Hand-over after the visit to the household slicer customer

They already have a stand for a hand bread slicer and need the part that does the work: a sliding knife board with an adjustable slice gauge. One hand pushes it past the loaf, the other feeds the loaf. They want 1,000 a year.

**The stand, which is fixed**
- Two facing grooves, one above the other, each 6.5 mm wide and 5 mm deep, with floors 242 mm apart.
- The loaf table's top is 30 mm above the lower groove's floor. The table ends in line with the grooves' loaf-side walls.
- The board can travel 500 mm.

**What it must do**
- Cut loaves up to 130 mm high and 150 mm wide in one push, soft fresh bread included, without squashing them. Allow for a 60 N push.
- Cut slices from wafer-thin up to 13 mm. The user sets this without tools and reads it to the nearest 2 mm.
- Hold the setting against 30 N of loaf pressure, tightened by fingers only (0.5 N m).
- Cut even slices: the gauge stays parallel to the knife within 0.5 mm at every setting, with that 30 N on it.
- Leave nothing standing proud on the loaf side, and nothing more than 65 mm off the other side.
- Weigh no more than 3.2 kg, since it is lifted out for cleaning.

**Where it lives**
Kitchens, dry in winter and damp in summer. It must not jam in the stand as the seasons change. It is wiped with a damp cloth, then dried. Owners sharpen the knife on their own stone, so it must come off with a screwdriver.

**The maker**
A joinery shop with a small iron foundry. This volume won't pay for press dies or moulds, and one fitter puts the boards together at a bench.

The designer's answer:

**What the loaf and the stand settle**

I lay the board out flat: x along the travel, y up from the lower tongue's tip, 18 mm thick. The loaf occupies y = 30 to 160.

A knife square to the travel would chop, so the edge has to slant. The slant costs stroke, because the board must travel the loaf's width plus its height divided by the tangent of the edge angle. At 20° that is 357 + 150 = 507 mm, which the stand doesn't have. At 30° it is only 375 mm, but the edge then slides just 1.7 mm for each millimetre it enters. I take 23.5°: 299 + 150 = 449 mm of stroke and 2.3 mm of slide per millimetre.

The straight edge runs 426 mm, from (95, 26) to (486, 196). It starts below the table and ends 36 mm above the tallest loaf. Before the cut, the loaf must lie wholly to the right of the edge. Its top corner clears the edge at x = 403, so its far side is at 553. With room for the gauge's supports, the board comes to 600 mm.

**A frame that is open at one end**

Iron is out: frame and gauge board cut from a 6 mm plate of 600 × 240 mm would weigh about 6.2 kg. I use oak, 18 mm thick, with the grain along the travel. A knife panel fills the upper left and runs out into a narrow top arm. A separate rail closes the bottom. Made in one piece, the panel would block the drill that has to enter the rail's top edge.

Panel and rail meet over only about 74 mm just behind the knife and 51 mm at the handle face. Glue and two 4 × 40 mm screws hold them there, and the far ends of rail and arm are free. Whatever carries the gauge must also tie those ends together.

Each long edge has a tongue 6 mm thick and 6 mm high, flush with the loaf face. That gives 0.5 mm of side play in the grooves and 2 mm in height. Oak moves roughly 0.25% across the grain per point of moisture, so three points take 240 × 0.0075 = 1.8 mm.

**Keeping the gauge parallel**

Hinging the gauge board at its right end is simplest. But set to 13 mm near its left tip, it would stand back only about 5 mm at the top of a tall loaf, and the slice would be a wedge. Two jack screws of 1 mm pitch need 13 turns each, and half a turn out of step already uses the whole 0.5 mm.

So I hang the gauge on two parallel cranks, 292.5 mm apart, each with a throw of 35 mm. Frame, cranks and gauge form a parallelogram. At zero the cranks stand 30° off the board, with 17.5 mm of their throw used. Swinging 39.8° gives 35 × sin 69.8° − 17.5 = 15.3 mm of slice. Starting at 45° would reduce the effect of play, but would leave 10.3 mm at most. The price of 30° is that lengthwise play grows 1.7 times at the gauge, so I ream the bores and pin holes.

The gauge also drifts 18 mm to the right as it opens. That widens the gap beside the edge from about 4 to 11 mm, which helps a thick slice through. Bevels on both boards widen the way out.

The right-hand crank is a 7 mm bright bar, 190 mm long, with a 5 mm steel web pressed on each end. The webs turn on headed pins in arm and rail, each closed by an M3 screw, so the crank ties the two free ends. A cast bracket with two bores joins the bar to the gauge board. The left-hand crank is a single web in a sawn slot in the rail. Its short shaft has a domed end that carries the gauge's weight.

**Setting and holding**

The setting should be near the handle, and a clamp on the crank shaft would have to travel with the gauge. I put a lever on a graduated quadrant beside the handle, and a 4.5 mm wire rod from it to an arm on the crank shaft. The lever's 93° spreads the scale: one tick per millimetre, never closer than about 7 mm at the rim.

The arm is 38 mm long. Its end stands furthest off the board near a 12 mm slice, at 59.7 mm, so the 65 mm limit leaves little for a longer one. At zero, 30 N on the gauge puts 30 × 30.3 / 55.5 = 16 N in the rod.

The clamp is an M6 cup-head bolt in the quadrant's curved slot, with a 19 mm knurled nut. At 0.5 N m it pulls about 0.5 / (0.2 × 0.006) = 417 N. Two faces at a friction of 0.12 hold 100 N. The nut squeezes the rod's eye too, which removes the play there. The slot's ends are the lever's stops.

**Knife and handle**

The blade is O1 tool steel, 1.5 mm thick, hardened to about 58 HRC, which a household stone will sharpen. It lies flush in the loaf face. The countersinks are 1 mm deep, so 0.5 mm of land remains under each head. The bevel is 12°, honed at 25°. Nine slotted stainless screws hold it.

The handle is grey iron, with its grip axis 46 mm off the board and 35 mm of finger room. Its two arms slant, so each is 49 mm long and 5.5 × 14 mm at the root, square to its axis. Even if the whole 60 N bent them the thin way, each root would see 30 × 49 / 71 = 21 MPa. The push is about 63 mm from the blade's plane, which loads the 600 mm tongues with a couple of only 6 N.

**How the shop makes it**

Panel and gauge board are routed from edge-glued oak, so inside corners are round. The rail is a planed strip, milled on edge. Handle, quadrant, lever, bracket and the idler's bearing are sand cast in grey iron; that needs patterns but no dies, and asks for draft and rounded edges. Webs and input arm are laser cut and reamed in jigs, so that all throws are equal. Shafts, pins, swivel and nut are turned from bar, the rod is bent from wire, and the blade is laser cut before hardening. Screws, clamp bolt, shoulder screw, washer and clip are bought.

Iron and steel don't move with the oak, so the outer screws of handle and blade, and the bracket's upper two, sit in slots 2.5 mm longer than their width.

**Putting it together**

Rail to panel first, then the idler crank and its pin, with the bearing dropped on. The crank is pressed up in a jig with the bracket already on its shaft, set between arm and rail, and pinned. The gauge board goes in from behind, and the bearing slides in its slots until the gauge is parallel. Quadrant, lever, rod and handle follow. The blade goes on last, its edge guarded. With the pointer at zero and the gauge flush, a set screw locks the rod in its swivel.

**Check against the brief**

- Loaf of 130 × 150 mm in 500 mm of travel: met, 449 mm. The slice leaves over the panel, and whether a tall one slides past the dial and the handle is to be tested.
- Soft bread not squashed: to be tested; the edge slides 2.3 to 1.
- 60 N push: met in the handle, 21 MPa; even the weakest grade of grey iron breaks at about 100 MPa and bears about 40 MPa in repeated bending. The blade's screws are to be tested. A slice prises on them at about 3 to 1, and 4 to 1 near the top end.
- Slices to 13 mm, set without tools, read to 2 mm: met, 0 to 15.3 mm with 1 mm ticks.
- Setting holds 30 N at 0.5 N m: met, 100 N of friction against 16 N.
- Parallel within 0.5 mm under 30 N: missed. I estimate 0.45 mm from free play alone, and 0.65 to 0.75 mm with the load near the gauge's tip at thin settings, because the 7 mm shaft twists. An 8 mm shaft would twist 0.59 times as much, but it thins the bracket's wall from 3.0 to 2.5 mm unless the castings grow. It would also still leave up to 0.45 + 0.59 × 0.30 = 0.63 mm. So before release the shaft must be stiffer and the fits at pins and bores closer, until twist and free play together stay within 0.5 mm. The model doesn't have these changes yet: it still shows the 7 mm shaft and the present fits.
- Loaf side flush: met; blade and screw heads are level with the wood.
- 65 mm on the other side: met, 59.7 mm at the input arm's highest point, near a 12 mm slice.
- 3.2 kg: about 2.9 kg by estimate, to be weighed.
- Grooves: met, with 0.5 mm of side play. Free running through the seasons is to be tested, since the 2 mm in height covers about three points of moisture, and the gauge board has only 1 mm under the arm.
- Knife off with a screwdriver, sharpened at home: met. How often the screws can be driven into the same holes in the oak is to be tested. O1 steel rusts if it is left wet, so the drying matters.

design.py (build123d, millimetres) builds the pieces and their assembly, and ends with product, the parts list, where each made piece names the folder of its shop programs.

FILE: design.py
"""Knife board of a bread slicer, with a thickness gauge on parallel cranks.

The board is laid out flat: X along its travel, Y up, Z out of the hardware face, which is Z = 0.
"""
from math import acos, asin, atan2, cos, degrees, hypot, radians, sqrt, tan

from build123d import *


# Frame
LENGTH, HEIGHT = 600, 240
THICK = 18
TONGUE_H, TONGUE_T = 6, 6  # for 6.5 mm guide grooves in a stand
TONGUE_END_R = 3
RAIL_TOP, ARM_UNDER = 26, 217
WOOD_GAP = 1  # above and below the gauge board, which stays between rail and arm at every setting
RAIL_SCREW_X, RAIL_SCREW_Z, RAIL_SCREW_L = (14, 44), -7, 40  # they back the rail's glue joint

# The throat's bevels rise from a foot line to a crest line: (x, y, corner radius)
PANEL_FOOT = [(72, 16), (80, 53, 35), (118, 78, 100), (208, 100, 300), (496, ARM_UNDER, 100), (LENGTH + 10, ARM_UNDER)]
PANEL_CREST = [(49, 16), (60, 67, 57), (109, 98, 120), (201, 121, 280), (448, ARM_UNDER, 150), (LENGTH + 10, ARM_UNDER)]
GAUGE_FOOT = [(100, 24), (480, 189, 70), (518, 223)]
GAUGE_CREST = [(109, 5), (504, 176, 45), (531, 224)]
PANEL_WASTE, GAUGE_WASTE = [(LENGTH + 10, 0)], [(LENGTH, HEIGHT), (0, HEIGHT)]  # corners that close the lines in the waste
PANEL_LIP, GAUGE_LIP = 0.3, 3  # wood left at the foot of each bevel: the panel's runs down onto the blade

# Blade
BLADE_T = 1.5
EDGE_X, EDGE_ANGLE, EDGE_L, EDGE_BEVEL = 95, 23.5, 426, 12
HONE_BEVEL, HONE_T = 25, 0.15  # the edge is ground to this thickness, then honed
HEEL_X, HEEL_GAP, HEEL_PLAY, HEEL_RUN_OUT = 30, 1.5, 0.3, 7  # the heel sinks into a relief in the rail when the oak shrinks
BLADE_TIP = (508, 216)
BLADE_BACK = [(BLADE_TIP[0], 229, 7), (410, 229, 50), (HEEL_X, 100, 25)]
BLADE_SCREWS = [(53, 40), (75, 80), (130, 105), (195, 122), (260, 146), (325, 171), (390, 196), (445, 217), (492, 223)]  # under the bevel's crest
BLADE_SCREW_D, BLADE_SCREW_L, BLADE_HOLE, BLADE_PILOT, SEAT_GAP = 3, 12, 4, 2.1, 0.8

# Gauge board
GAUGE_END, NOTCH_X, NOTCH_H = 596, 530, 9.5
GAUGE_TIP = [(123, RAIL_TOP + WOOD_GAP, 0), (128, 34, 15), (150, 47, 0)]
NOTCH_R = 3.5  # round inside corners

# Cranks: flat webs pressed on the knurled ends of round bar
SHAFT_X, IDLER_X, SHAFT_D = 541, 248.5, 7
SHAFT_BORE = 7.03  # the bright bar runs as drawn, to h9
SHAFT_Z, PIVOT_Z = 8.5, -9  # the cranks stand 30 degrees off the board at zero
THROW, WEB_T, WEB_HUB_R, WEB_EYE_R, END_PLAY = 35, 5, 4.5, 5, 0.5  # square-edged plate
WEB_SEAT, INPUT_SEAT, SEAT_PRESS, SEAT_CHAMFER = 5, 6, 0.02, 0.3
INPUT_L, INPUT_T, INPUT_R = 38, 3, 5.5  # the input arm stands square off the board at zero
IDLER_TOP, IDLER_DOME_R = 48.5, 4  # the gauge board's weight rests on this dome
SLOT_X, SLOT_Y, SLOT_W, SLOT_SAW_D, SLOT_DEPTH = 275, 17, 6, 120, 14.5  # sawn

# Pivot pins: headed, and knurled to bite in the oak. The crank's two take an M3 screw, and so tie rail and arm together
PIN_D, PIN_L, PIN_HEAD_D, PIN_HEAD_T, PIN_CHAMFER = 4.96, 18, 7, 1.5, 0.3
PIN_BORE, PIN_SEAT, PIN_RECESS, WEB_SINK = 5, 4.9, 7.2, 7.4
PIN_THREAD, PIN_THREAD_L, PIN_MOUTH, PIN_SHORT = 3, 9, 3.7, 1.5  # the screw seats on the pin's end and leaves the web free
DRILL_POINT = 118

# Castings and their screws
DRAFT, PLATE_T, SADDLE_R, SADDLE_DRAFT, ROOT_R, EDGE_R = 2, 4, 6.5, 4, 1.5, 1
SCREW_D, SCREW_L, FOOT_SCREW_L, SCREW_HOLE, PILOT = 4, 16, 20, 4.5, 2.8
SLIDE = 2.5  # slots under the outer screws' heads let the oak move across its grain
EAR_X, EAR_Y, EAR_W, EAR_TIP = 13, 68.5, 15.5, -20.5
BRACKET_IN, BRACKET_CORNER, BRACKET_OUT, BRACKET_RADII = 14, 38, 46, (7, 4, 20)  # radii at ears, crooks and corners
BEARING_Y, BEARING_MOUTH_W = 40.5, 18.5  # the mouth has room for a root fillet
BEARING_SIDE = [(10, -9.5, 3), (25.5, 0, 6), (9, 9.5, 6), (0, 19, 7)]  # one side of the diamond plate

# Handle: x along its base, y toward the grip
HANDLE_AT, HANDLE_ANGLE, HANDLE_SCREW_X = (68, 114.5), 68, (-102, -64, 0, 83)
BASE_W, BASE_T, BOSS_R, WINDOW_W, WINDOW_R = 24, 5, 10, 13, 4
WINDOWS = [(-100, -66), (-43, 43), (60, 80)]
GRIP_Y, GRIP_Z = 33, 46  # 35 of room for the fingers
ARM_X, ARM_SECTIONS = 49.5, [(-1, 3.5, 9.5, 19), (2.5, 8, 5.5, 18), (GRIP_Y, GRIP_Z, 4.2, 11)]  # y, z, thick, wide
BELLY_R, NECK_R, BEAD_R, KNOB_R, BEAD_X, GRIP_END = 10.5, 5.5, 6.8, 7.5, 34.5, 52.5
DIMPLE_ROWS, DIMPLE_PITCH, DIMPLE_STEP, DIMPLE_R, DIMPLE_H = 17, 3.5, 24, 1.6, 0.7  # the grip's cast texture

# Quadrant and lever, about the lever's pivot
HUB_AT, HUB_R = (190.5, 152), 8
QUADRANT_T, FOOT_H = 5, 4.5  # deeper than the clamp bolt's neck and head
SCALE_R, SCALE_SPAN = (60, 77), (65, 167)
CLAMP_R, CLAMP_SLOT_W, BAND_W, BAND_SPAN = 31, 7, 20, (63, 169)
FOOT_AT_R, FOOT_R, SPOKE_W, SPOKE_ANGLES = 51.5, 7, 7, (79, 153)
FOOT_SINK = 0.3  # the lever sweeps over the screws' heads
PIP_AT_R, PIP_ANGLES, PIP_R, PIP_H = 74.5, (67, 165), 1.75, 1.5  # one at each end of the scale
TICKS, TICK_STEP, TICK_L, TICK_DEPTH = 16, 1, (10, 6), 0.4  # a tick for each millimetre of slice
LEVER_ZERO, LEVER_SWING = 160, 93
LEVER_T, LEVER_BOSS_T, LEVER_WAIST, POINTER_R, POINTER_W = 4, 5, 9, 69, 3.5
PIVOT_BORE, PIVOT_THREAD, PIVOT_THREAD_L, SHOULDER_D, SHOULDER_L = 5.6, 4, 5, 5.5, 5.15  # DIN 923 M4 shoulder screw

# Clamp and link rod
BOLT_D, BOLT_L, BOLT_HOLE, WASHER_T = 6, 25, 6.1, 1.6
BOLT_NECK, BOLT_NECK_H, BOLT_HEAD_D, BOLT_HEAD_H = 6.48, 4.6, 16.55, 3.88  # DIN 603 M6 at its largest
NUT_D, NUT_T, NUT_MOUTH, NUT_CHAMFER = 19, 8, 8.5, 1
ROD_D, ROD_KINK, KINK_R, ROD_TAIL = 4.5, 20, 20, 8
EYE_BORE, EYE_WRAP = 6.1, 275  # wound on a mandrel; the nut squeezes it

# Swivel: its ball runs in the input arm, and the rod slides through it to set the zero
SWIVEL_D, SWIVEL_H, SWIVEL_CHAMFER = 10, 10, 1
SWIVEL_HOLE, SWIVEL_HOLE_H, SWIVEL_SLANT, SET_THREAD, SET_SCREW_L = 4.6, 3.8, 8, 4, 5
BALL_D, BALL_BORE, STEM_D, STEM_PLAY = 5.96, 6, 5, 0.35
CLIP_GROOVE, CLIP_GROOVE_W, CLIP_T, CLIP_LAND = 4, 0.75, 0.7, 1.2  # DIN 6799 4

# Worked out
SHOULDER_Y = HEIGHT - TONGUE_H
GAUGE_Y = (RAIL_TOP + WOOD_GAP, ARM_UNDER - WOOD_GAP)
CRANK_Y = (RAIL_TOP + END_PLAY, ARM_UNDER - END_PLAY)
GAUGE_MID = sum(GAUGE_Y) / 2
IDLER_Y = SLOT_Y - (SLOT_W - WEB_T) / 2  # its web rests on the slot's lower cheek
WEB_STUB, INPUT_STUB = WEB_SEAT + SEAT_PRESS, INPUT_SEAT + SEAT_PRESS
INPUT_Y = CRANK_Y[1] - WEB_T - INPUT_T
POINT_SLOPE = radians(90 - DRILL_POINT / 2)
BORE_TIP = IDLER_TOP + IDLER_DOME_R * (1 / cos(POINT_SLOPE) - 1)  # the drill's cone, in which the idler's dome rests
BEARING_MOUTH, BORE_END = GAUGE_Y[0] - BEARING_Y, BORE_TIP - SHAFT_BORE / 2 * tan(POINT_SLOPE) - BEARING_Y
PIN_SEATS = (CRANK_Y[0] + WEB_T - PIN_SHORT - PIN_L, CRANK_Y[1] - WEB_T + PIN_SHORT + PIN_L)  # where the heads bear, in rail and arm
PIN_CONE, RECESS_SHORT = ((a - b) / 2 * tan(POINT_SLOPE) for a, b in ((PIN_HEAD_D, PIN_D), (PIN_RECESS, PIN_HEAD_D)))
PANEL_FOOT_Z, GAUGE_FOOT_Z = BLADE_T + PANEL_LIP - THICK, GAUGE_LIP - THICK
HEEL_RELIEF_Z = BLADE_T + HEEL_PLAY - THICK - HEEL_RUN_OUT
CRANK_ANGLE = degrees(asin((SHAFT_Z - PIVOT_Z) / THROW))
PIVOT_X, IDLER_PIVOT_X = (x + THROW * cos(radians(CRANK_ANGLE)) for x in (SHAFT_X, IDLER_X))
QUADRANT_TOP = FOOT_H + QUADRANT_T
WASHER_Z = QUADRANT_TOP + LEVER_BOSS_T
NUT_Z, EYE_R = WASHER_Z + WASHER_T + ROD_D, (EYE_BORE + ROD_D) / 2
STEM_L = INPUT_T / 2 + STEM_PLAY  # from the ball's centre to the shoulder, and to the clip
SWIVEL_HOLE_Z, SWIVEL_TOP, STEM_END = STEM_L + SWIVEL_HOLE_H, STEM_L + SWIVEL_H, -STEM_L - CLIP_GROOVE_W - CLIP_LAND
EDGE = Plane((EDGE_X, RAIL_TOP, -THICK), x_dir=Vector(1, 0).rotate(Axis.Z, EDGE_ANGLE), z_dir=(0, 0, 1))
HANDLE, HUB = Pos(HANDLE_AT) * Rot(Z=HANDLE_ANGLE), Pos(HUB_AT)
BRACKET, BEARING = Pos(SHAFT_X, GAUGE_MID), Pos(IDLER_X, BEARING_Y)
CRANK, IDLER = (Pos(x, 0, SHAFT_Z) * Rot(Y=CRANK_ANGLE) for x in (SHAFT_X, IDLER_X))
INPUT = Pos(SHAFT_X, INPUT_Y, SHAFT_Z) * Rot(Y=-90)
UPWARD, DOWNWARD = Rot(X=-90), Rot(X=90)  # they turn a piece's Z along the shafts
PINS = [Pos(IDLER_PIVOT_X, RAIL_TOP - PIN_HEAD_T, PIVOT_Z) * DOWNWARD,  # driven from above: the gauge board covers its head
        Pos(PIVOT_X, PIN_SEATS[0], PIVOT_Z) * UPWARD, Pos(PIVOT_X, PIN_SEATS[1], PIVOT_Z) * DOWNWARD]
LEVER = HUB * Pos(Z=QUADRANT_TOP) * Rot(Z=LEVER_ZERO)
CLAMP = HUB * Rot(Z=LEVER_ZERO) * Pos(CLAMP_R)
ROD_EYE = (CLAMP * Pos(Z=NUT_Z - ROD_D / 2)).position
BALL = (INPUT * Pos(INPUT_L, INPUT_T / 2)).position
ROD_SPAN = BALL + Vector(0, SWIVEL_HOLE_Z) - ROD_EYE
ROD = Pos(ROD_EYE) * Rot(Z=degrees(atan2(ROD_SPAN.Y, ROD_SPAN.X)))
ROD_SHANK = Vector(hypot(ROD_SPAN.X, ROD_SPAN.Y) - ROD_KINK, 0, ROD_SPAN.Z)
SWIVEL = Pos(BALL) * Rot(Y=-degrees(atan2(ROD_SPAN.Z, ROD_SPAN.X - ROD_KINK))) * UPWARD
SWIVEL_WAY = Vector(1, 0).rotate(Axis.Y, -SWIVEL_SLANT)
HANDLE_HOLES = [Pos(x, 0, BASE_T) for x in HANDLE_SCREW_X]
QUADRANT_HOLES = [Rot(Z=a) * Pos(FOOT_AT_R, 0, QUADRANT_TOP) for a in SPOKE_ANGLES]
BRACKET_HOLES = [Pos(x, y, PLATE_T) * Rot(Z=90) for y in (-EAR_Y, EAR_Y) for x in (-EAR_X, EAR_X)]
HANDLE_ROUND, HANDLE_SLOTS = HANDLE_HOLES[1:3], HANDLE_HOLES[::3]
BRACKET_ROUND, BRACKET_SLOTS = BRACKET_HOLES[:2], BRACKET_HOLES[2:]
BLADE_ROUND, BLADE_SLOTS = BLADE_SCREWS[2:-2], BLADE_SCREWS[:2] + BLADE_SCREWS[-2:]
EDGE_LINE = [EDGE.origin, EDGE.from_local_coords((EDGE_L, 0)), Vector(*BLADE_TIP, -THICK)]
PIPS = [Rot(Z=a) * Pos(PIP_AT_R, 0, QUADRANT_TOP) for a in PIP_ANGLES]
BEARING_HOLES = [Pos(x, 0, PLATE_T) for x in (-EAR_X, EAR_X)]
PANEL_PILOTS = [tuple(p.position)[:2] for p in [HANDLE * h for h in HANDLE_HOLES[1:]] + [HUB * h for h in QUADRANT_HOLES]]
RAIL_PILOT = tuple((HANDLE * HANDLE_HOLES[0]).position)[:2]
GAUGE_PILOTS = [tuple(p.position)[:2] for p in [BRACKET * h for h in BRACKET_HOLES] + [BEARING * h for h in BEARING_HOLES]]
PILOT_DEPTH, BLADE_PILOT_DEPTH, RAIL_PILOT_DEPTH = SCREW_L - PLATE_T + 1, BLADE_SCREW_L + 1, RAIL_SCREW_L - RAIL_TOP + TONGUE_H + 2
NECK_SHORT = degrees((BOLT_NECK - sqrt(CLAMP_SLOT_W**2 - BOLT_NECK**2)) / 2 / CLAMP_R)  # a square neck stops short in a round end
CLAMP_SLOT_SPAN = (LEVER_ZERO - LEVER_SWING - NECK_SHORT, LEVER_ZERO + NECK_SHORT)


def lever_angle(slice_t):
    """Where the lever points for a slice of that thickness."""
    turn = degrees(asin((SHAFT_Z - PIVOT_Z + slice_t) / THROW)) - CRANK_ANGLE
    pivot = Vector(PIVOT_X, 0, PIVOT_Z)
    ball = pivot + (BALL - pivot).rotate(Axis.Y, turn) - Vector(*HUB_AT, ROD_EYE.Z)
    cosine = (ball.length**2 + CLAMP_R**2 - (BALL - ROD_EYE).length ** 2) / (2 * hypot(ball.X, ball.Y) * CLAMP_R)
    return degrees(atan2(ball.Y, ball.X) + acos(cosine))


TICK_MARKS = [(lever_angle(k * TICK_STEP), TICK_L[k % 2]) for k in range(TICKS)]


def outline(corners):
    """A face through corners (x, y) or (x, y, radius)."""
    with BuildSketch() as sketch:
        with BuildLine():
            Polyline([c[:2] for c in corners], close=True)
        make_face()
        for corner in corners:
            if len(corner) > 2 and corner[2]:
                fillet(vertices().sort_by_distance(corner[:2])[0], corner[2])
    return sketch.face()


def arc_slot(radius, span, width):
    with BuildSketch() as sketch:
        SlotArc(Edge.make_circle(radius, start_angle=span[0], end_angle=span[1]), width)
    return sketch.face()


def screw_slot(head, hole):
    """What a countersunk slot takes away: it lies along X, under Z = 0."""
    with BuildPart() as cut:
        with BuildSketch():
            SlotCenterToCenter(SLIDE, head)
        extrude(amount=(hole - head) / 2, taper=45)
        with BuildSketch():
            SlotCenterToCenter(SLIDE, hole)
        extrude(amount=-head)
    return cut.part


def pin_hole():
    """A pivot pin's hole, up Z. Its head bears from Z = 0, on the cone that the recess drill leaves."""
    with BuildPart() as cut:
        with BuildSketch(Plane.XZ):
            floor = [(d / 2, (PIN_HEAD_D - d) / 2 * tan(POINT_SLOPE)) for d in (PIN_RECESS, PIN_SEAT)]
            Polygon((0, -RAIL_TOP), (PIN_RECESS / 2, -RAIL_TOP), *floor, (PIN_SEAT / 2, RAIL_TOP), (0, RAIL_TOP), align=None)
        revolve()
    return cut.part


def throat(foot, crest, foot_z, waste):
    """What the throat takes from a board: the bevel, and the cut right through below it."""
    with BuildPart() as cut:
        low = outline(foot + waste).moved(Pos(Z=foot_z))
        loft([low, outline(crest + waste)], ruled=True)
        extrude(low, THICK, dir=(0, 0, -1))
    return cut.part


def blade_outline():
    return outline([*[(p.X, p.Y) for p in EDGE_LINE], *BLADE_BACK, (HEEL_X, RAIL_TOP)])


def seat_outline():
    return offset(blade_outline(), SEAT_GAP).face()


def gauge_outline():
    low, high = GAUGE_Y
    notches = [(NOTCH_X, high), (NOTCH_X, high - NOTCH_H, NOTCH_R), (GAUGE_END, high - NOTCH_H, 2),
               (GAUGE_END, low + NOTCH_H, 2), (NOTCH_X, low + NOTCH_H, NOTCH_R), (NOTCH_X, low)]
    return outline([*GAUGE_TIP, (GAUGE_TIP[-1][0], high), *notches][::-1])


def make_panel():
    with BuildPart() as panel:
        with BuildSketch(Plane.YZ):
            Polygon((RAIL_TOP, -THICK), (HEIGHT, -THICK), (HEIGHT, TONGUE_T - THICK), (SHOULDER_Y, TONGUE_T - THICK), (SHOULDER_Y, 0), (RAIL_TOP, 0), align=None)
        extrude(amount=LENGTH)
        fillet(edges().filter_by(Axis.Z).group_by(Axis.Y)[-1], TONGUE_END_R)
        add(throat(PANEL_FOOT, PANEL_CREST, PANEL_FOOT_Z, PANEL_WASTE), mode=Mode.SUBTRACT)
        with BuildSketch(Plane.XY.offset(-THICK)):  # blade seat
            add(seat_outline())
        extrude(amount=BLADE_T, mode=Mode.SUBTRACT)
        with Locations(PANEL_PILOTS):
            Hole(PILOT / 2, PILOT_DEPTH)
        with Locations([Pos(x, y, -THICK) * Rot(X=180) for x, y in BLADE_SCREWS]):
            Hole(BLADE_PILOT / 2, BLADE_PILOT_DEPTH)
        with Locations([Pos(x, RAIL_TOP, RAIL_SCREW_Z) * Rot(X=90) for x in RAIL_SCREW_X]):
            Hole(PILOT / 2, RAIL_PILOT_DEPTH)
        with Locations(PINS[2]):
            add(pin_hole(), mode=Mode.SUBTRACT)
    return panel.part


def make_rail():
    with BuildPart() as rail:
        with BuildSketch(Plane.YZ):
            Polygon((0, -THICK), (RAIL_TOP, -THICK), (RAIL_TOP, 0), (TONGUE_H, 0), (TONGUE_H, TONGUE_T - THICK), (0, TONGUE_T - THICK), align=None)
        extrude(amount=LENGTH)
        fillet(edges().filter_by(Axis.Z).group_by(Axis.Y)[0], TONGUE_END_R)
        with Locations(Pos(SLOT_X, SLOT_Y, SLOT_SAW_D / 2 - SLOT_DEPTH) * Rot(X=90)):  # sawn slot for the idler crank
            Cylinder(SLOT_SAW_D / 2, SLOT_W, mode=Mode.SUBTRACT)
        with BuildSketch(Plane.XZ.offset(-RAIL_TOP)), Locations(((HEEL_X + EDGE_X) / 2, HEEL_RELIEF_Z)):
            SlotCenterToCenter(EDGE_X - HEEL_X, 2 * HEEL_RUN_OUT)
        extrude(amount=HEEL_GAP, mode=Mode.SUBTRACT)
        with Locations(PINS[:2]):
            add(pin_hole(), mode=Mode.SUBTRACT)
        with Locations([Pos(x, TONGUE_H, RAIL_SCREW_Z) * Rot(X=90) for x in RAIL_SCREW_X]):
            CounterSinkHole(SCREW_HOLE / 2, SCREW_D, counter_sink_angle=90)
        with Locations(RAIL_PILOT):
            Hole(PILOT / 2, PILOT_DEPTH)
    return rail.part


def make_gauge_board():
    with BuildPart() as board:
        extrude(gauge_outline(), THICK, dir=(0, 0, -1))
        add(throat(GAUGE_FOOT, GAUGE_CREST, GAUGE_FOOT_Z, GAUGE_WASTE), mode=Mode.SUBTRACT)
        with Locations(GAUGE_PILOTS):
            Hole(PILOT / 2, PILOT_DEPTH)
    return board.part


def make_blade():
    with BuildPart() as blade:
        with BuildSketch(Plane.XY.offset(-THICK)):
            add(blade_outline())
        extrude(amount=BLADE_T)
        for start, end in zip(EDGE_LINE, EDGE_LINE[1:]):
            for rise, angle in ((HONE_T, EDGE_BEVEL), (0, HONE_BEVEL)):
                edge = Plane(start + Vector(0, 0, rise), x_dir=end - start, z_dir=(0, 0, 1))
                split(bisect_by=Plane(edge * Rot(X=angle)), keep=Keep.BOTTOM)
        with Locations([Pos(x, y, -THICK) * Rot(X=180) for x, y in BLADE_ROUND]):
            CounterSinkHole(BLADE_HOLE / 2, BLADE_SCREW_D, counter_sink_angle=90)
        with Locations([Pos(x, y, -THICK) * Rot(X=180, Z=90) for x, y in BLADE_SLOTS]):
            add(screw_slot(2 * BLADE_SCREW_D, BLADE_HOLE), mode=Mode.SUBTRACT)
    return blade.part

def grip():
    """The swelling grip with its beads and dimples, along X."""
    with BuildPart() as part:
        with BuildSketch():
            with BuildLine():
                belly = ThreePointArc((2 - BEAD_X, NECK_R), (0, BELLY_R), (BEAD_X - 2, NECK_R))
                bead = ThreePointArc(belly @ 1, (BEAD_X, BEAD_R), (BEAD_X + 2, NECK_R))
                flare = TangentArc(bead @ 1, (ARM_X - 4, KNOB_R - 0.5), tangent=(1, 0))
                knob = TangentArc(flare @ 1, (GRIP_END, KNOB_R - 4), tangent=flare % 1)
                end = Line(knob @ 1, (GRIP_END, 0))
                mirror([bead, flare, knob, end], Plane.YZ)
                Line((-GRIP_END, 0), end @ 1)
            make_face()
        revolve(axis=Axis.X)
        rows = [(k, 0.5 + k * DIMPLE_PITCH / belly.length) for k in range(-(DIMPLE_ROWS // 2), DIMPLE_ROWS // 2 + 1)]
        with Locations([Rot(X=side + n * DIMPLE_STEP / 2) * Pos((belly @ u).X, 0, (belly @ u).Y - DIMPLE_H / 6) * Rot(Y=-degrees(asin((belly % u).Y)))
                        for k, u in rows for side in (0, 180) for n in range(k % 2 - 4, 5, 2)]):
            Cone(0, DIMPLE_R, DIMPLE_H, mode=Mode.SUBTRACT)
    return part.part

def handle_casting():
    with BuildPart() as handle:
        with BuildSketch():
            first, *_, last = HANDLE_SCREW_X
            SlotCenterPoint(((first + last) / 2, 0), (last, 0), BASE_W)
            with BuildSketch(mode=Mode.SUBTRACT):
                for start, end in WINDOWS:
                    with Locations(((start + end) / 2, 0)):
                        RectangleRounded(end - start, WINDOW_W, WINDOW_R)
                with Locations([(x, 0) for x in HANDLE_SCREW_X]):
                    Circle(BOSS_R, mode=Mode.SUBTRACT)
                fillet([v for v in vertices() if min(abs(v.X - x) for x in HANDLE_SCREW_X) < BOSS_R and abs(v.Y) > 1], 2)
        extrude(amount=BASE_T)
        draft(faces().filter_by(Plane.XY, reverse=True), Plane.XY, DRAFT)
        fillet(edges().group_by(Axis.Z)[-1], EDGE_R)
        for x in (-ARM_X, ARM_X):
            for y, z, thick, wide in ARM_SECTIONS:
                with BuildSketch(Plane.XY.offset(z)), Locations((x, y)):
                    RectangleRounded(thick, wide, ROOT_R)
            loft(ruled=True)
        with Locations((0, GRIP_Y, GRIP_Z)):
            add(grip())
    return handle.part


def make_handle():
    with BuildPart() as handle:
        add(handle_casting())
        with Locations(HANDLE_ROUND):
            CounterSinkHole(SCREW_HOLE / 2, SCREW_D, BASE_T, 90)
        with Locations(HANDLE_SLOTS):
            add(screw_slot(2 * SCREW_D, SCREW_HOLE), mode=Mode.SUBTRACT)
    return handle.part


def quadrant_casting():
    """Scale, slot band and hub on two spokes; it stands on three feet."""
    with BuildPart() as quadrant:
        top = Plane.XY.offset(QUADRANT_TOP)
        with BuildSketch(top):
            with BuildLine():
                inner, outer = (CenterArc((0, 0), r, SCALE_SPAN[0], SCALE_SPAN[1] - SCALE_SPAN[0]) for r in SCALE_R)
                Line(inner @ 0, outer @ 0)
                Line(inner @ 1, outer @ 1)
            make_face()
            add(arc_slot(CLAMP_R, BAND_SPAN, BAND_W))
            Circle(HUB_R)
            for angle in SPOKE_ANGLES:
                with Locations(Rot(Z=angle)):
                    Rectangle(SCALE_R[0] + 1, SPOKE_W, align=(Align.MIN, Align.CENTER))
                with Locations(Rot(Z=angle) * Pos(FOOT_AT_R)):
                    Circle(FOOT_R)
            fillet(vertices(), EDGE_R)
        extrude(amount=-QUADRANT_T)
        draft(faces().filter_by(Plane.XY, reverse=True), top, -DRAFT)
        with Locations((0, 0), *[tuple(h.position)[:2] for h in QUADRANT_HOLES]):
            Cone(FOOT_R - 1, FOOT_R - 0.5, FOOT_H, align=(Align.CENTER, Align.CENTER, Align.MIN))
    return quadrant.part


def make_quadrant():
    with BuildPart() as quadrant:
        add(quadrant_casting())
        extrude(arc_slot(CLAMP_R, CLAMP_SLOT_SPAN, CLAMP_SLOT_W), QUADRANT_TOP, dir=(0, 0, 1), mode=Mode.SUBTRACT)
        with Locations(QUADRANT_HOLES):
            CounterSinkHole(SCREW_HOLE / 2, SCREW_D + FOOT_SINK, counter_sink_angle=90)
        Hole(PIVOT_THREAD / 2)
        with Locations(PIPS):
            Cylinder(PIP_R, PIP_H, align=(Align.CENTER, Align.CENTER, Align.MIN))
        for angle, length in TICK_MARKS:  # 90 degree vees, in from the rim
            with Locations(Rot(Z=angle) * Pos(SCALE_R[1], 0, QUADRANT_TOP)):
                Box(2 * length, TICK_DEPTH * sqrt(2), TICK_DEPTH * sqrt(2), rotation=(45, 0, 0), mode=Mode.SUBTRACT)
    return quadrant.part


def lever_casting():
    with BuildPart() as lever:
        with BuildSketch():
            half = [(0, HUB_R - 1), (CLAMP_R * 0.6, LEVER_WAIST / 2), (CLAMP_R, LEVER_WAIST / 2), (POINTER_R, POINTER_W / 2)]
            Polygon(*[(x, -y) for x, y in half], *half[::-1], align=None)
            with Locations((0, 0), (CLAMP_R, 0)):
                Circle(HUB_R)
            fillet(vertices().group_by(Axis.X)[-1], 1.5)
            fillet([v for v in vertices() if 1 < v.X < CLAMP_R + HUB_R and abs(v.Y) > 1], 4)
        extrude(amount=LEVER_T)
        draft(faces().filter_by(Plane.XY, reverse=True), Plane.XY, DRAFT)
        fillet(edges().group_by(Axis.Z)[-1], 0.8)
        with Locations((0, 0, LEVER_T), (CLAMP_R, 0, LEVER_T)):
            Cone(HUB_R - 1.2, HUB_R - 1.6, LEVER_BOSS_T - LEVER_T, align=(Align.CENTER, Align.CENTER, Align.MIN))
    return lever.part


def make_lever():
    with BuildPart() as lever:
        add(lever_casting())
        Hole(PIVOT_BORE / 2)
        with Locations((CLAMP_R, 0)):
            Hole(BOLT_HOLE / 2)
    return lever.part


def saddle_side():
    """Half a saddle, seen along the shaft: a round crown on a drafted flank."""
    with BuildSketch() as side:
        with BuildLine():
            crown = CenterArc((0, SHAFT_Z), SADDLE_R, 90, SADDLE_DRAFT - 90)
            Polyline(crown @ 1, ((crown @ 1).X + (crown @ 1).Y * tan(radians(SADDLE_DRAFT)), 0), (0, 0), crown @ 0)
        make_face()
    return side.face()


def bracket_casting():
    with BuildPart() as bracket:
        outer, inner = EAR_Y + EAR_W / 2, EAR_Y - EAR_W / 2
        with BuildSketch():
            with BuildLine():
                back = ThreePointArc((BRACKET_CORNER, -outer), (BRACKET_OUT, 0), (BRACKET_CORNER, outer))
                Polyline(back @ 1, (EAR_TIP, outer), (EAR_TIP, inner), (BRACKET_IN, inner), (BRACKET_IN, -inner), (EAR_TIP, -inner), (EAR_TIP, -outer), back @ 0)
            make_face()
            for x, radius in zip((EAR_TIP, BRACKET_IN, BRACKET_CORNER), BRACKET_RADII):
                fillet(vertices().filter_by_position(Axis.X, x - 0.01, x + 0.01), radius)
        extrude(amount=2 * SHAFT_Z)
        draft(faces().filter_by(Plane.XY, reverse=True), Plane.XY, DRAFT)
        with BuildSketch(Plane.XZ):  # plate and saddles, seen along the shaft
            Rectangle(3 * BRACKET_OUT, PLATE_T, align=(Align.CENTER, Align.MIN))
            add([saddle_side(), saddle_side().mirror(Plane.YZ)])
            fillet([v for v in vertices() if abs(v.X) < EAR_X and abs(v.Y - PLATE_T) < 0.01], ROOT_R)
        extrude(amount=2 * outer, both=True, mode=Mode.INTERSECT)
        fillet([e for f in faces() if 0 < f.normal_at().Z < 0.05 for e in f.edges() if min(v.Z for v in e.vertices()) > 1], EDGE_R)
    return bracket.part


def make_bracket():
    with BuildPart() as bracket:
        add(bracket_casting())
        with Locations(Pos(Z=SHAFT_Z) * UPWARD):  # iron all round the shaft
            Hole(SHAFT_BORE / 2)
        with Locations(BRACKET_ROUND):
            CounterSinkHole(SCREW_HOLE / 2, SCREW_D, PLATE_T, 90)
        with Locations(BRACKET_SLOTS):
            add(screw_slot(2 * SCREW_D, SCREW_HOLE), mode=Mode.SUBTRACT)
    return bracket.part


def hump():
    """The idler's saddle, which ends in a dome."""
    with BuildPart() as part:
        with BuildSketch(Plane.XZ.offset(-BORE_END)):
            add(saddle_side())
        revolve(axis=Axis((0, BORE_END, 0), (0, 0, 1)), revolution_arc=180)
        extrude(faces().sort_by(Axis.Y)[0], BORE_END - BEARING_MOUTH, dir=(0, -1, 0))
    return part.part


def bearing_casting():
    with BuildPart() as bearing:
        with BuildSketch():
            add(outline([(BEARING_MOUTH_W / 2, BEARING_MOUTH), *BEARING_SIDE, *[(-x, y, r) for x, y, r in BEARING_SIDE[-2::-1]], (-BEARING_MOUTH_W / 2, BEARING_MOUTH)]))
        extrude(amount=PLATE_T)
        draft(faces().filter_by(Plane.XY, reverse=True), Plane.XY, DRAFT)
        fillet([e for e in edges().group_by(Axis.Z)[-1] if e.center().Y > BEARING_MOUTH + 1], EDGE_R)
        add(hump())
        split(bisect_by=Plane((0, BEARING_MOUTH, 0), z_dir=(0, 1, -tan(radians(DRAFT)))))
        top = edges().filter_by_position(Axis.Z, PLATE_T - 0.01, PLATE_T + 0.01)
        fillet([e for e in top if abs(e.center().X) < SADDLE_R + 0.5 and BEARING_MOUTH + 1 < e.center().Y < BORE_END + SADDLE_R + 0.5], ROOT_R)
    return bearing.part


def make_bearing():
    with BuildPart() as bearing:
        add(bearing_casting())
        with BuildSketch(Plane.XY.offset(SHAFT_Z)):  # a blind bore
            Polygon((0, BEARING_MOUTH), (SHAFT_BORE / 2, BEARING_MOUTH), (SHAFT_BORE / 2, BORE_END), (0, BORE_TIP - BEARING_Y), align=None)
        revolve(axis=Axis((0, 0, SHAFT_Z), (0, 1, 0)), mode=Mode.SUBTRACT)
        with Locations(BEARING_HOLES):  # slots along the board, by which the gauge is set parallel to the blade
            add(screw_slot(2 * SCREW_D, SCREW_HOLE), mode=Mode.SUBTRACT)
    return bearing.part


def link(length, hub_r, eye_r):
    """Two circles on X, and their tangents."""
    side = Vector(1, 0).rotate(Axis.Z, degrees(acos((hub_r - eye_r) / length)))
    with BuildSketch() as sketch:
        with BuildLine():
            flank = Line(side * hub_r, Vector(length, 0) + side * eye_r)
            mirror(flank, Plane.XZ)
            for end, tip in ((flank @ 0, -hub_r), (flank @ 1, length + eye_r)):
                ThreePointArc(end, (tip, 0), (end.X, -end.Y))
        make_face()
    return sketch.face()


def make_idler():
    with BuildPart() as idler:
        extrude(link(THROW, WEB_HUB_R, WEB_EYE_R), WEB_T, dir=(0, 0, 1))
        Hole(WEB_SEAT / 2)
        with Locations((THROW, 0)):
            Hole(PIN_BORE / 2)
    return idler.part


def make_web():
    """The idler's web, countersunk for the pivot screw."""
    with BuildPart() as web:
        add(make_idler())
        with Locations((THROW, 0, WEB_T)):
            CounterSinkHole(PIN_BORE / 2, WEB_SINK / 2, counter_sink_angle=90)
    return web.part


def make_input_arm():
    with BuildPart() as arm:
        extrude(link(INPUT_L, INPUT_R, INPUT_R), INPUT_T, dir=(0, 0, 1))
        Hole(INPUT_SEAT / 2)
        with Locations((INPUT_L, 0)):
            Hole(BALL_BORE / 2)
    return arm.part


def make_crank():
    """Bright bar with knurled seats: one for each web, and one for the input arm."""
    with BuildPart() as shaft:
        for d, length in ((WEB_STUB, WEB_T), (SHAFT_D, INPUT_Y - CRANK_Y[0] - WEB_T), (INPUT_STUB, INPUT_T), (WEB_STUB, WEB_T)):
            with BuildSketch(faces().sort_by(Axis.Z)[-1] if shaft.part else Plane.XY):
                Circle(d / 2)
            extrude(amount=length)
        chamfer(edges().sort_by(Axis.Z)[0:1] + edges().sort_by(Axis.Z)[-1:], SEAT_CHAMFER)
    return shaft.part


def make_idler_shaft():
    """A knurled seat for the web, and a domed end."""
    with BuildPart() as shaft:
        top = IDLER_TOP - IDLER_Y + WEB_T / 2
        rim = top - IDLER_DOME_R + sqrt(IDLER_DOME_R**2 - SHAFT_D**2 / 4)
        with BuildSketch(Plane.XZ):
            with BuildLine():
                side = Polyline((0, top), (0, 0), (WEB_STUB / 2, 0), (WEB_STUB / 2, WEB_T), (SHAFT_D / 2, WEB_T), (SHAFT_D / 2, rim))
                TangentArc(side @ 0, side @ 1, tangent=(1, 0))
            make_face()
        revolve()
        chamfer(edges().sort_by(Axis.Z)[0], SEAT_CHAMFER)
    return shaft.part


def rod_path():
    """The wire's centre line: down the shank, which rises to the swivel, and round the eye, which lies flat."""
    kink = Vector(ROD_KINK, 0)
    with BuildLine() as path:
        shank = FilletPolyline(kink + ROD_SHANK + ROD_SHANK.normalized() * ROD_TAIL, kink, (EYE_R * sqrt(3), 0), radius=KINK_R)
        neck = JernArc((EYE_R * sqrt(3), 0), (-1, 0), EYE_R, -60)
        JernArc(neck @ 1, neck % 1, EYE_R, EYE_WRAP)
    return path.wire()


def make_rod():
    with BuildPart() as rod:
        path = rod_path()
        with BuildSketch(Plane(path @ 0, z_dir=path % 0)):
            Circle(ROD_D / 2)
        sweep(path=path)
    return rod.part


def make_swivel():
    """About its ball's centre."""
    with BuildPart() as swivel:
        with BuildSketch(Plane.XY.offset(STEM_L)):
            Circle(SWIVEL_D / 2)
        extrude(amount=SWIVEL_H)
        chamfer(edges().sort_by(Axis.Z)[-1], SWIVEL_CHAMFER)
        with BuildSketch(Plane.XY.offset(STEM_END)):
            Circle(STEM_D / 2)
        extrude(amount=STEM_L - STEM_END)
        Sphere(BALL_D / 2)
        with BuildSketch(Plane.XY.offset(-STEM_L)):
            Circle(STEM_D / 2)
            Circle(CLIP_GROOVE / 2, mode=Mode.SUBTRACT)
        extrude(amount=-CLIP_GROOVE_W, mode=Mode.SUBTRACT)
        with Locations(Plane((0, 0, SWIVEL_HOLE_Z), z_dir=SWIVEL_WAY)):
            Hole(SWIVEL_HOLE / 2)
        with BuildSketch(Plane.XY.offset(SWIVEL_HOLE_Z)):
            Circle(SET_THREAD / 2)
        extrude(amount=SWIVEL_H, mode=Mode.SUBTRACT)
    return swivel.part


def make_thumb_nut():
    """Knurled; it clamps the rod's eye, washer, lever and quadrant against the bolt's head."""
    with BuildPart() as nut:
        Cylinder(NUT_D / 2, NUT_T, align=(Align.CENTER, Align.CENTER, Align.MIN))
        chamfer(edges().filter_by(GeomType.CIRCLE), NUT_CHAMFER)
        with Locations((0, 0, NUT_T)):
            CounterSinkHole(BOLT_D / 2, NUT_MOUTH / 2, counter_sink_angle=90)
    return nut.part


def make_pin():
    """The cone under its head starts at Z = 0."""
    with BuildPart() as pin:
        Cylinder(PIN_HEAD_D / 2, PIN_HEAD_T, align=(Align.CENTER, Align.CENTER, Align.MAX))
        Cone(PIN_HEAD_D / 2, PIN_D / 2, PIN_CONE, align=(Align.CENTER, Align.CENTER, Align.MIN))
        Cylinder(PIN_D / 2, PIN_L, align=(Align.CENTER, Align.CENTER, Align.MIN))
        chamfer(edges().sort_by(Axis.Z)[-1], PIN_CHAMFER)
        with Locations((0, 0, PIN_L)):
            CounterSinkHole(PIN_THREAD / 2, PIN_MOUTH / 2, PIN_THREAD_L, 90)
    return pin.part


def make_wood_screw(d, length):
    with BuildPart() as screw:
        with BuildSketch(Plane.XZ):
            Polygon((0, 0), (0, -length), (0.15, -length), (d / 2, 1.2 * d - length), (d / 2, -d / 2), (d, 0), align=None)
        revolve()
        Box(2 * d, d / 4, d / 2, mode=Mode.SUBTRACT)
    return screw.part


def make_shoulder_screw():
    """DIN 923 M4."""
    with BuildPart() as screw:
        with BuildSketch(Plane.XZ):
            shoulder, seat = SHOULDER_D / 2, -SHOULDER_L
            Polygon((0, 2.4), (0, seat - PIVOT_THREAD_L), (PIVOT_THREAD / 2, seat - PIVOT_THREAD_L), (PIVOT_THREAD / 2, seat), (shoulder, seat), (shoulder, 0), (4.25, 0), (4.25, 1.6), (3, 2.4), align=None)
        revolve()
        with Locations((0, 0, 2.4)):
            Box(9, 1, 2.4, mode=Mode.SUBTRACT)
    return screw.part


def make_clamp_bolt():
    """DIN 603 M6: its square neck runs in the quadrant's slot and cannot turn."""
    with BuildPart() as bolt:
        with BuildSketch(Plane.XZ):
            with BuildLine():
                side = Polyline((BOLT_HEAD_D / 2, -0.5), (BOLT_HEAD_D / 2, 0), (BOLT_D / 2, 0), (BOLT_D / 2, BOLT_L - 1), (BOLT_D / 2 - 1, BOLT_L), (0, BOLT_L), (0, -BOLT_HEAD_H))
                TangentArc(side @ 1, side @ 0, tangent=(1, 0))
            make_face()
        revolve()
        Box(BOLT_NECK, BOLT_NECK, BOLT_NECK_H, align=(Align.CENTER, Align.CENTER, Align.MIN))
    return bolt.part


def make_washer():
    """ISO 7089 M6."""
    with BuildPart() as washer:
        Cylinder(6, WASHER_T, align=(Align.CENTER, Align.CENTER, Align.MIN))
        Hole(3.2)
    return washer.part


def make_pivot_screw():
    """ISO 10642 M3x8."""
    with BuildPart() as screw:
        with BuildSketch(Plane.XZ):
            Polygon((0, 0), (0, -8), (1.2, -8), (1.5, -7.7), (1.5, -1.86), (3.36, 0), align=None)
        revolve()
        with BuildSketch():
            RegularPolygon(1, 6, major_radius=False)
        extrude(amount=-1.3, mode=Mode.SUBTRACT)
    return screw.part


def make_set_screw():
    """ISO 4026 M4."""
    with BuildPart() as screw:
        Cylinder(SET_THREAD / 2, SET_SCREW_L, align=(Align.CENTER, Align.CENTER, Align.MAX))
        chamfer(edges().sort_by(Axis.Z)[0], 0.45)
        with BuildSketch():
            RegularPolygon(1, 6, major_radius=False)
        extrude(amount=-2, mode=Mode.SUBTRACT)
    return screw.part


def make_clip():
    """DIN 6799 4, open toward +X."""
    with BuildPart() as clip:
        with BuildSketch():
            Circle(4.5)
            Circle(CLIP_GROOVE / 2, mode=Mode.SUBTRACT)
            Rectangle(5, 3.34, align=(Align.MIN, Align.CENTER), mode=Mode.SUBTRACT)
        extrude(amount=CLIP_T)
    return clip.part


if __name__ == "__main__":
    UP = Rot(X=90)  # on edge, as it runs in its stand

    def at(*point):
        return list((UP * Pos(Vector(*point))).position)

    def copies(name, first, last):
        return [f"{name}-{k}" for k in range(first, last + 1)]

    screw, foot_screw = make_wood_screw(SCREW_D, SCREW_L), make_wood_screw(SCREW_D, FOOT_SCREW_L)
    blade_screw, rail_screw = make_wood_screw(BLADE_SCREW_D, BLADE_SCREW_L), make_wood_screw(SCREW_D, RAIL_SCREW_L)
    pin, web, pivot_screw = make_pin(), make_web(), make_pivot_screw()
    webs = [CRANK * Pos(Y=CRANK_Y[0]) * UPWARD, CRANK * Pos(Y=CRANK_Y[1]) * DOWNWARD]
    idler = IDLER * Pos(Y=IDLER_Y - WEB_T / 2) * UPWARD
    set_screw_z = SWIVEL_HOLE_Z + (ROD_D / 2 + 1.55 * SWIVEL_WAY.Z) / SWIVEL_WAY.X + SET_SCREW_L  # the rim of its point bears on the rod
    screws = [HANDLE * h for h in HANDLE_HOLES] + [BRACKET * h for h in BRACKET_HOLES] + [BEARING * h for h in BEARING_HOLES]

    assembly = Compound(children=[
        UP * make_panel(),  # Knife panel-1
        UP * make_rail(),  # Lower rail-1
        UP * make_gauge_board(),  # Gauge board-1
        UP * make_blade(),  # Blade-1
        UP * HANDLE * make_handle(),  # Handle-1
        UP * HUB * make_quadrant(),  # Quadrant-1
        UP * LEVER * make_lever(),  # Setting lever-1
        UP * BRACKET * make_bracket(),  # Shaft bracket-1
        UP * BEARING * make_bearing(),  # Idler bearing-1
        UP * webs[0] * make_crank(),  # Crank shaft-1
        *[UP * place * web for place in webs],  # Crank web
        UP * INPUT * UPWARD * make_input_arm(),  # Input arm-1
        UP * idler * make_idler(),  # Idler crank-1
        UP * idler * make_idler_shaft(),  # Idler shaft-1
        UP * ROD * make_rod(),  # Link rod-1
        UP * SWIVEL * make_swivel(),  # Rod swivel-1
        UP * SWIVEL * Pos(Z=set_screw_z) * make_set_screw(),  # Set screw-1
        UP * SWIVEL * Pos(Z=-STEM_L - CLIP_T) * make_clip(),  # Swivel clip-1
        UP * CLAMP * Pos(Z=NUT_Z) * make_thumb_nut(),  # Thumb nut-1
        UP * CLAMP * Pos(Z=WASHER_Z) * make_washer(),  # Washer-1
        UP * CLAMP * Pos(Z=FOOT_H) * make_clamp_bolt(),  # Clamp bolt-1
        UP * LEVER * Pos(Z=SHOULDER_L) * Rot(Z=-30) * make_shoulder_screw(),  # Shoulder screw-1
        *[UP * place * pin for place in PINS],  # Pivot pin
        *[UP * place * Pos(THROW, 0, WEB_T) * pivot_screw for place in webs],  # Pivot screw
        *[UP * place * Rot(Z=-55) * screw for place in screws],  # Hardware screw
        *[UP * HUB * place * Pos(Z=-FOOT_SINK) * foot_screw for place in QUADRANT_HOLES],  # Quadrant screw
        *[UP * Pos(x, y, -THICK) * Rot(X=180) * blade_screw for x, y in BLADE_SCREWS],  # Blade screw
        *[UP * Pos(x, TONGUE_H, RAIL_SCREW_Z) * Rot(X=90) * rail_screw for x in RAIL_SCREW_X],  # Rail screw
    ])

    FRONT, BACK, ABOVE, BELOW = [0, -1, 0], [0, 1, 0], [0, 0, 1], [0, 0, -1]
    HAND_N, LOAF_N, CRANK_SWING = 60, 30, 39.8
    JAPAN, BLACK = "#302826 paint", "blackened steel"
    BAR, PLATE, FREED = "free-cutting steel 11SMnPb30", "mild steel S235", {"clamp": 180}
    product = {
        "name": "Bread slicer knife board",
        "yearly": 1000,
        "stands": False,
        "part_of": "bread slicer stand, in whose grooves the tongues run",
        "pieces": {
            "Knife panel": {"folder": "knife_panel", "material": "oak", "finish": "oak"},
            "Lower rail": {"folder": "lower_rail", "material": "oak", "finish": "oak"},
            "Gauge board": {"folder": "gauge_board", "material": "oak", "finish": "oak"},
            "Blade": {"folder": "blade", "material": "tool steel O1", "finish": BLACK},
            "Handle": {"folder": "handle", "material": "cast iron", "finish": JAPAN},
            "Quadrant": {"folder": "quadrant", "material": "cast iron", "finish": "nickel",
                         "threads": [{"male": False, "d": PIVOT_THREAD, "pitch": 0.7, "from": [0, 0, 0], "to": [0, 0, QUADRANT_TOP]}]},
            "Setting lever": {"folder": "setting_lever", "material": "cast iron", "finish": JAPAN},
            "Shaft bracket": {"folder": "shaft_bracket", "material": "cast iron", "finish": JAPAN},
            "Idler bearing": {"folder": "idler_bearing", "material": "cast iron", "finish": JAPAN},
            "Crank shaft": {"folder": "crank_shaft", "material": BAR, "finish": BLACK},
            "Crank web": {"folder": "crank_web", "material": PLATE, "finish": BLACK},
            "Input arm": {"folder": "input_arm", "material": PLATE, "finish": BLACK},
            "Idler crank": {"folder": "idler_crank", "material": PLATE, "finish": BLACK},
            "Idler shaft": {"folder": "idler_shaft", "material": BAR, "finish": BLACK},
            "Link rod": {"folder": "link_rod", "material": "structural steel S355", "finish": BLACK},
            "Rod swivel": {"folder": "rod_swivel", "material": BAR, "finish": BLACK,
                           "threads": [{"male": False, "d": SET_THREAD, "pitch": 0.7, "from": [0, 0, SWIVEL_HOLE_Z], "to": [0, 0, SWIVEL_TOP]}]},
            "Thumb nut": {"folder": "thumb_nut", "material": BAR, "finish": "nickel",
                          "threads": [{"male": False, "d": BOLT_D, "pitch": 1, "from": [0, 0, 0], "to": [0, 0, NUT_T]}]},
            "Pivot pin": {"folder": "pivot_pin", "material": BAR, "finish": BLACK,
                          "threads": [{"male": False, "d": PIN_THREAD, "pitch": 0.5, "from": [0, 0, PIN_L - PIN_THREAD_L], "to": [0, 0, PIN_L]}]},
            "Pivot screw": {"bought": "ISO10642 M3x8", "finish": BLACK},  # set with thread lock
            "Set screw": {"bought": f"ISO4026 M{SET_THREAD}x{SET_SCREW_L}", "finish": BLACK},
            "Swivel clip": {"bought": f"DIN6799 {CLIP_GROOVE}", "finish": BLACK},
            "Washer": {"bought": "ISO7089 M6", "finish": BLACK},
            "Clamp bolt": {"bought": "DIN 603 M6x25 cup head square neck bolt", "material": "steel", "finish": BLACK, "grams": 8,
                           "threads": [{"male": True, "d": BOLT_D, "pitch": 1, "from": [0, 0, BOLT_L - 18], "to": [0, 0, BOLT_L]}]},
            "Shoulder screw": {"bought": "DIN 923 M4x5 slotted shoulder screw with locking patch", "material": "steel", "finish": BLACK, "grams": 2.5,
                               "threads": [{"male": True, "d": PIVOT_THREAD, "pitch": 0.7, "from": [0, 0, -SHOULDER_L], "to": [0, 0, -SHOULDER_L - PIVOT_THREAD_L]}]},
            "Hardware screw": {"bought": f"WOOD {SCREW_D}x{SCREW_L}", "finish": BLACK},
            "Quadrant screw": {"bought": f"WOOD {SCREW_D}x{FOOT_SCREW_L}", "finish": BLACK},
            "Blade screw": {"bought": f"WOOD {BLADE_SCREW_D}x{BLADE_SCREW_L}", "material": "stainless steel 304", "finish": "stainless steel"},
            "Rail screw": {"bought": f"WOOD {SCREW_D}x{RAIL_SCREW_L}", "finish": BLACK},
        },
        "bodies": {
            "frame": ["Knife panel-1"],
            "lever": ["Setting lever-1", "Clamp bolt-1"],
            "nut": ["Thumb nut-1"],
            "washer": ["Washer-1"],
            "rod": ["Link rod-1", "Rod swivel-1", "Set screw-1", "Swivel clip-1"],
            "crank": ["Crank shaft-1", "Input arm-1", *copies("Crank web", 1, 2)],
            "idler": ["Idler crank-1", "Idler shaft-1"],
            "gauge": ["Gauge board-1", "Shaft bracket-1", "Idler bearing-1", *copies("Hardware screw", 5, 10)],
        },
        "joins": [["Lower rail-1", "Knife panel-1", "glue"], ["Pivot pin-1", "Lower rail-1", "press"],
                  ["Pivot pin-2", "Lower rail-1", "press"], ["Pivot pin-3", "Knife panel-1", "press"],
                  *[[arm, "Crank shaft-1", "press"] for arm in ("Input arm-1", *copies("Crank web", 1, 2))], ["Idler crank-1", "Idler shaft-1", "press"]],
        "joints": [
            {"name": "setting", "type": "hinge", "on": "frame", "moves": "lever", "at": at(*HUB_AT, QUADRANT_TOP), "axis": BACK,
             "range": [0, LEVER_SWING], "after": FREED, "holds_by": ["Setting lever-1", "Quadrant-1"]},
            {"name": "clamp", "type": "screw", "on": "lever", "moves": "nut", "at": at(ROD_EYE), "axis": FRONT, "pitch": 1, "range": [0, 15 * 360], "comes_out": True},
            {"name": "link", "type": "hinge", "on": "lever", "moves": "washer", "at": at(ROD_EYE), "axis": FRONT, "after": FREED},  # eye and washer turn on the bolt
            {"name": "rock", "type": "hinge", "on": "washer", "moves": "rod", "at": at((ROD * Pos(-EYE_R)).position), "axis": at(Vector(0, -1).rotate(Axis.Z, ROD.orientation.Z)),
             "after": FREED},  # the eye lifts off the washer by a degree
            {"name": "crank", "type": "hinge", "on": "frame", "moves": "crank", "at": at(PIVOT_X, GAUGE_MID, PIVOT_Z), "axis": ABOVE, "range": [0, CRANK_SWING], "after": FREED},
            {"name": "gauge", "type": "hinge", "on": "crank", "moves": "gauge", "at": at(SHAFT_X, GAUGE_MID, SHAFT_Z), "axis": ABOVE, "range": [-CRANK_SWING, 0], "after": FREED},
            {"name": "idler", "type": "hinge", "on": "frame", "moves": "idler", "at": at(IDLER_PIVOT_X, IDLER_Y, PIVOT_Z), "axis": ABOVE, "range": [0, CRANK_SWING], "after": FREED},
        ],
        "loops": [{"between": ["rod", "crank"], "type": "ball", "at": at(BALL), "axis": ABOVE},
                  {"between": ["gauge", "idler"], "at": at(IDLER_X, BEARING_Y, SHAFT_Z), "axis": ABOVE}],
        "stops": [{"joint": "setting", "at": end, "between": ["Clamp bolt-1", "Quadrant-1"]} for end in (0, LEVER_SWING)],
        "order": [
            {"put": ["Knife panel-1"]},
            {"put": ["Lower rail-1"], "from": BELOW, "travel": 30},
            {"put": copies("Rail screw", 1, 2), "from": BELOW, "travel": 55},
            {"group": "idler", "steps": [{"put": ["Idler shaft-1"]}, {"put": ["Idler crank-1"], "from": BELOW, "travel": 10}]},
            {"put": ["@idler"], "from": FRONT, "travel": 30},
            {"put": ["Pivot pin-1"], "from": ABOVE, "travel": 25},
            {"put": ["Idler bearing-1"], "from": ABOVE, "travel": 25},
            {"group": "crank", "steps": [  # the webs are pressed on in a jig, with one bar through both eyes
                {"put": ["Crank shaft-1"]}, {"put": ["Shaft bracket-1"], "from": BELOW, "travel": 180}, {"put": ["Input arm-1"], "from": ABOVE, "travel": 15},
                {"put": ["Crank web-2"], "from": ABOVE, "travel": 10}, {"put": ["Crank web-1"], "from": BELOW, "travel": 10}]},
            {"put": ["@crank"], "from": FRONT, "travel": 30},
            {"put": ["Pivot pin-2"], "from": BELOW, "travel": 35},
            {"put": ["Pivot pin-3"], "from": ABOVE, "travel": 35},
            {"put": ["Pivot screw-1"], "from": ABOVE, "travel": 12},
            {"put": ["Pivot screw-2"], "from": BELOW, "travel": 12},
            {"put": ["Gauge board-1"], "from": BACK, "travel": 30},
            {"put": copies("Hardware screw", 5, 10), "from": FRONT, "travel": 60},
            {"group": "quadrant", "steps": [{"put": ["Quadrant-1"]}, {"put": ["Clamp bolt-1"], "from": BACK, "travel": 35}]},
            {"put": ["@quadrant"], "from": FRONT, "travel": 50},
            {"put": copies("Quadrant screw", 1, 2), "from": FRONT, "travel": 60},
            {"put": ["Setting lever-1"], "from": FRONT, "travel": 40},
            {"put": ["Shoulder screw-1", "Washer-1"], "from": FRONT, "travel": 40},
            {"group": "rod", "steps": [{"put": ["Link rod-1"]}, {"put": ["Rod swivel-1"], "from": at(ROD_SHANK.normalized().rotate(Axis.Z, ROD.orientation.Z)), "travel": 20},
                                       {"put": ["Set screw-1"], "from": ABOVE, "travel": 10}]},
            {"put": ["@rod"], "turn": {"at": at(BALL), "axis": ABOVE, "angle": 5}, "path": [[0, 0, 10], [0, -50, 0]]},
            {"put": ["Swivel clip-1"], "from": at((Pos(-BALL) * SWIVEL * Pos(-1)).position), "travel": 12},
            {"put": ["Thumb nut-1"], "from": FRONT, "travel": 30},
            {"put": ["Handle-1"], "from": FRONT, "travel": 50},
            {"put": copies("Hardware screw", 1, 4), "from": FRONT, "travel": 60},
            {"put": ["Blade-1"], "from": BACK, "travel": 20},
            {"put": copies("Blade screw", 1, len(BLADE_SCREWS)), "from": BACK, "travel": 20},
        ],
        "show": [{"move": {"clamp": 360}, "seconds": 0.8}, {"move": {"setting": LEVER_SWING}, "seconds": 2},
                 {"move": {"setting": 0}, "seconds": 1.5}, {"move": {"setting": lever_angle(0) - lever_angle(10)}, "seconds": 1.2},
                 {"move": {"clamp": 120}, "seconds": 0.8}],  # the nut meets the eye, and from there springs it flat
        "carries": [{"on": ["Gauge board-1"], "newtons": LOAF_N, "way": FRONT}],
        "spec": {"size": [LENGTH, None, HEIGHT],
                 "work": [{"drive": "setting", "by": "finger", "out": "crank", "travel": CRANK_SWING, "newtons": LOAF_N * THROW}],
                 "loads": [{"on": "Handle-1", "newtons": HAND_N, "way": [1, 0, 0], "at": at((HANDLE * Pos(0, GRIP_Y, GRIP_Z)).position)},
                           {"on": "Gauge board-1", "newtons": LOAF_N, "way": FRONT}]},
    }
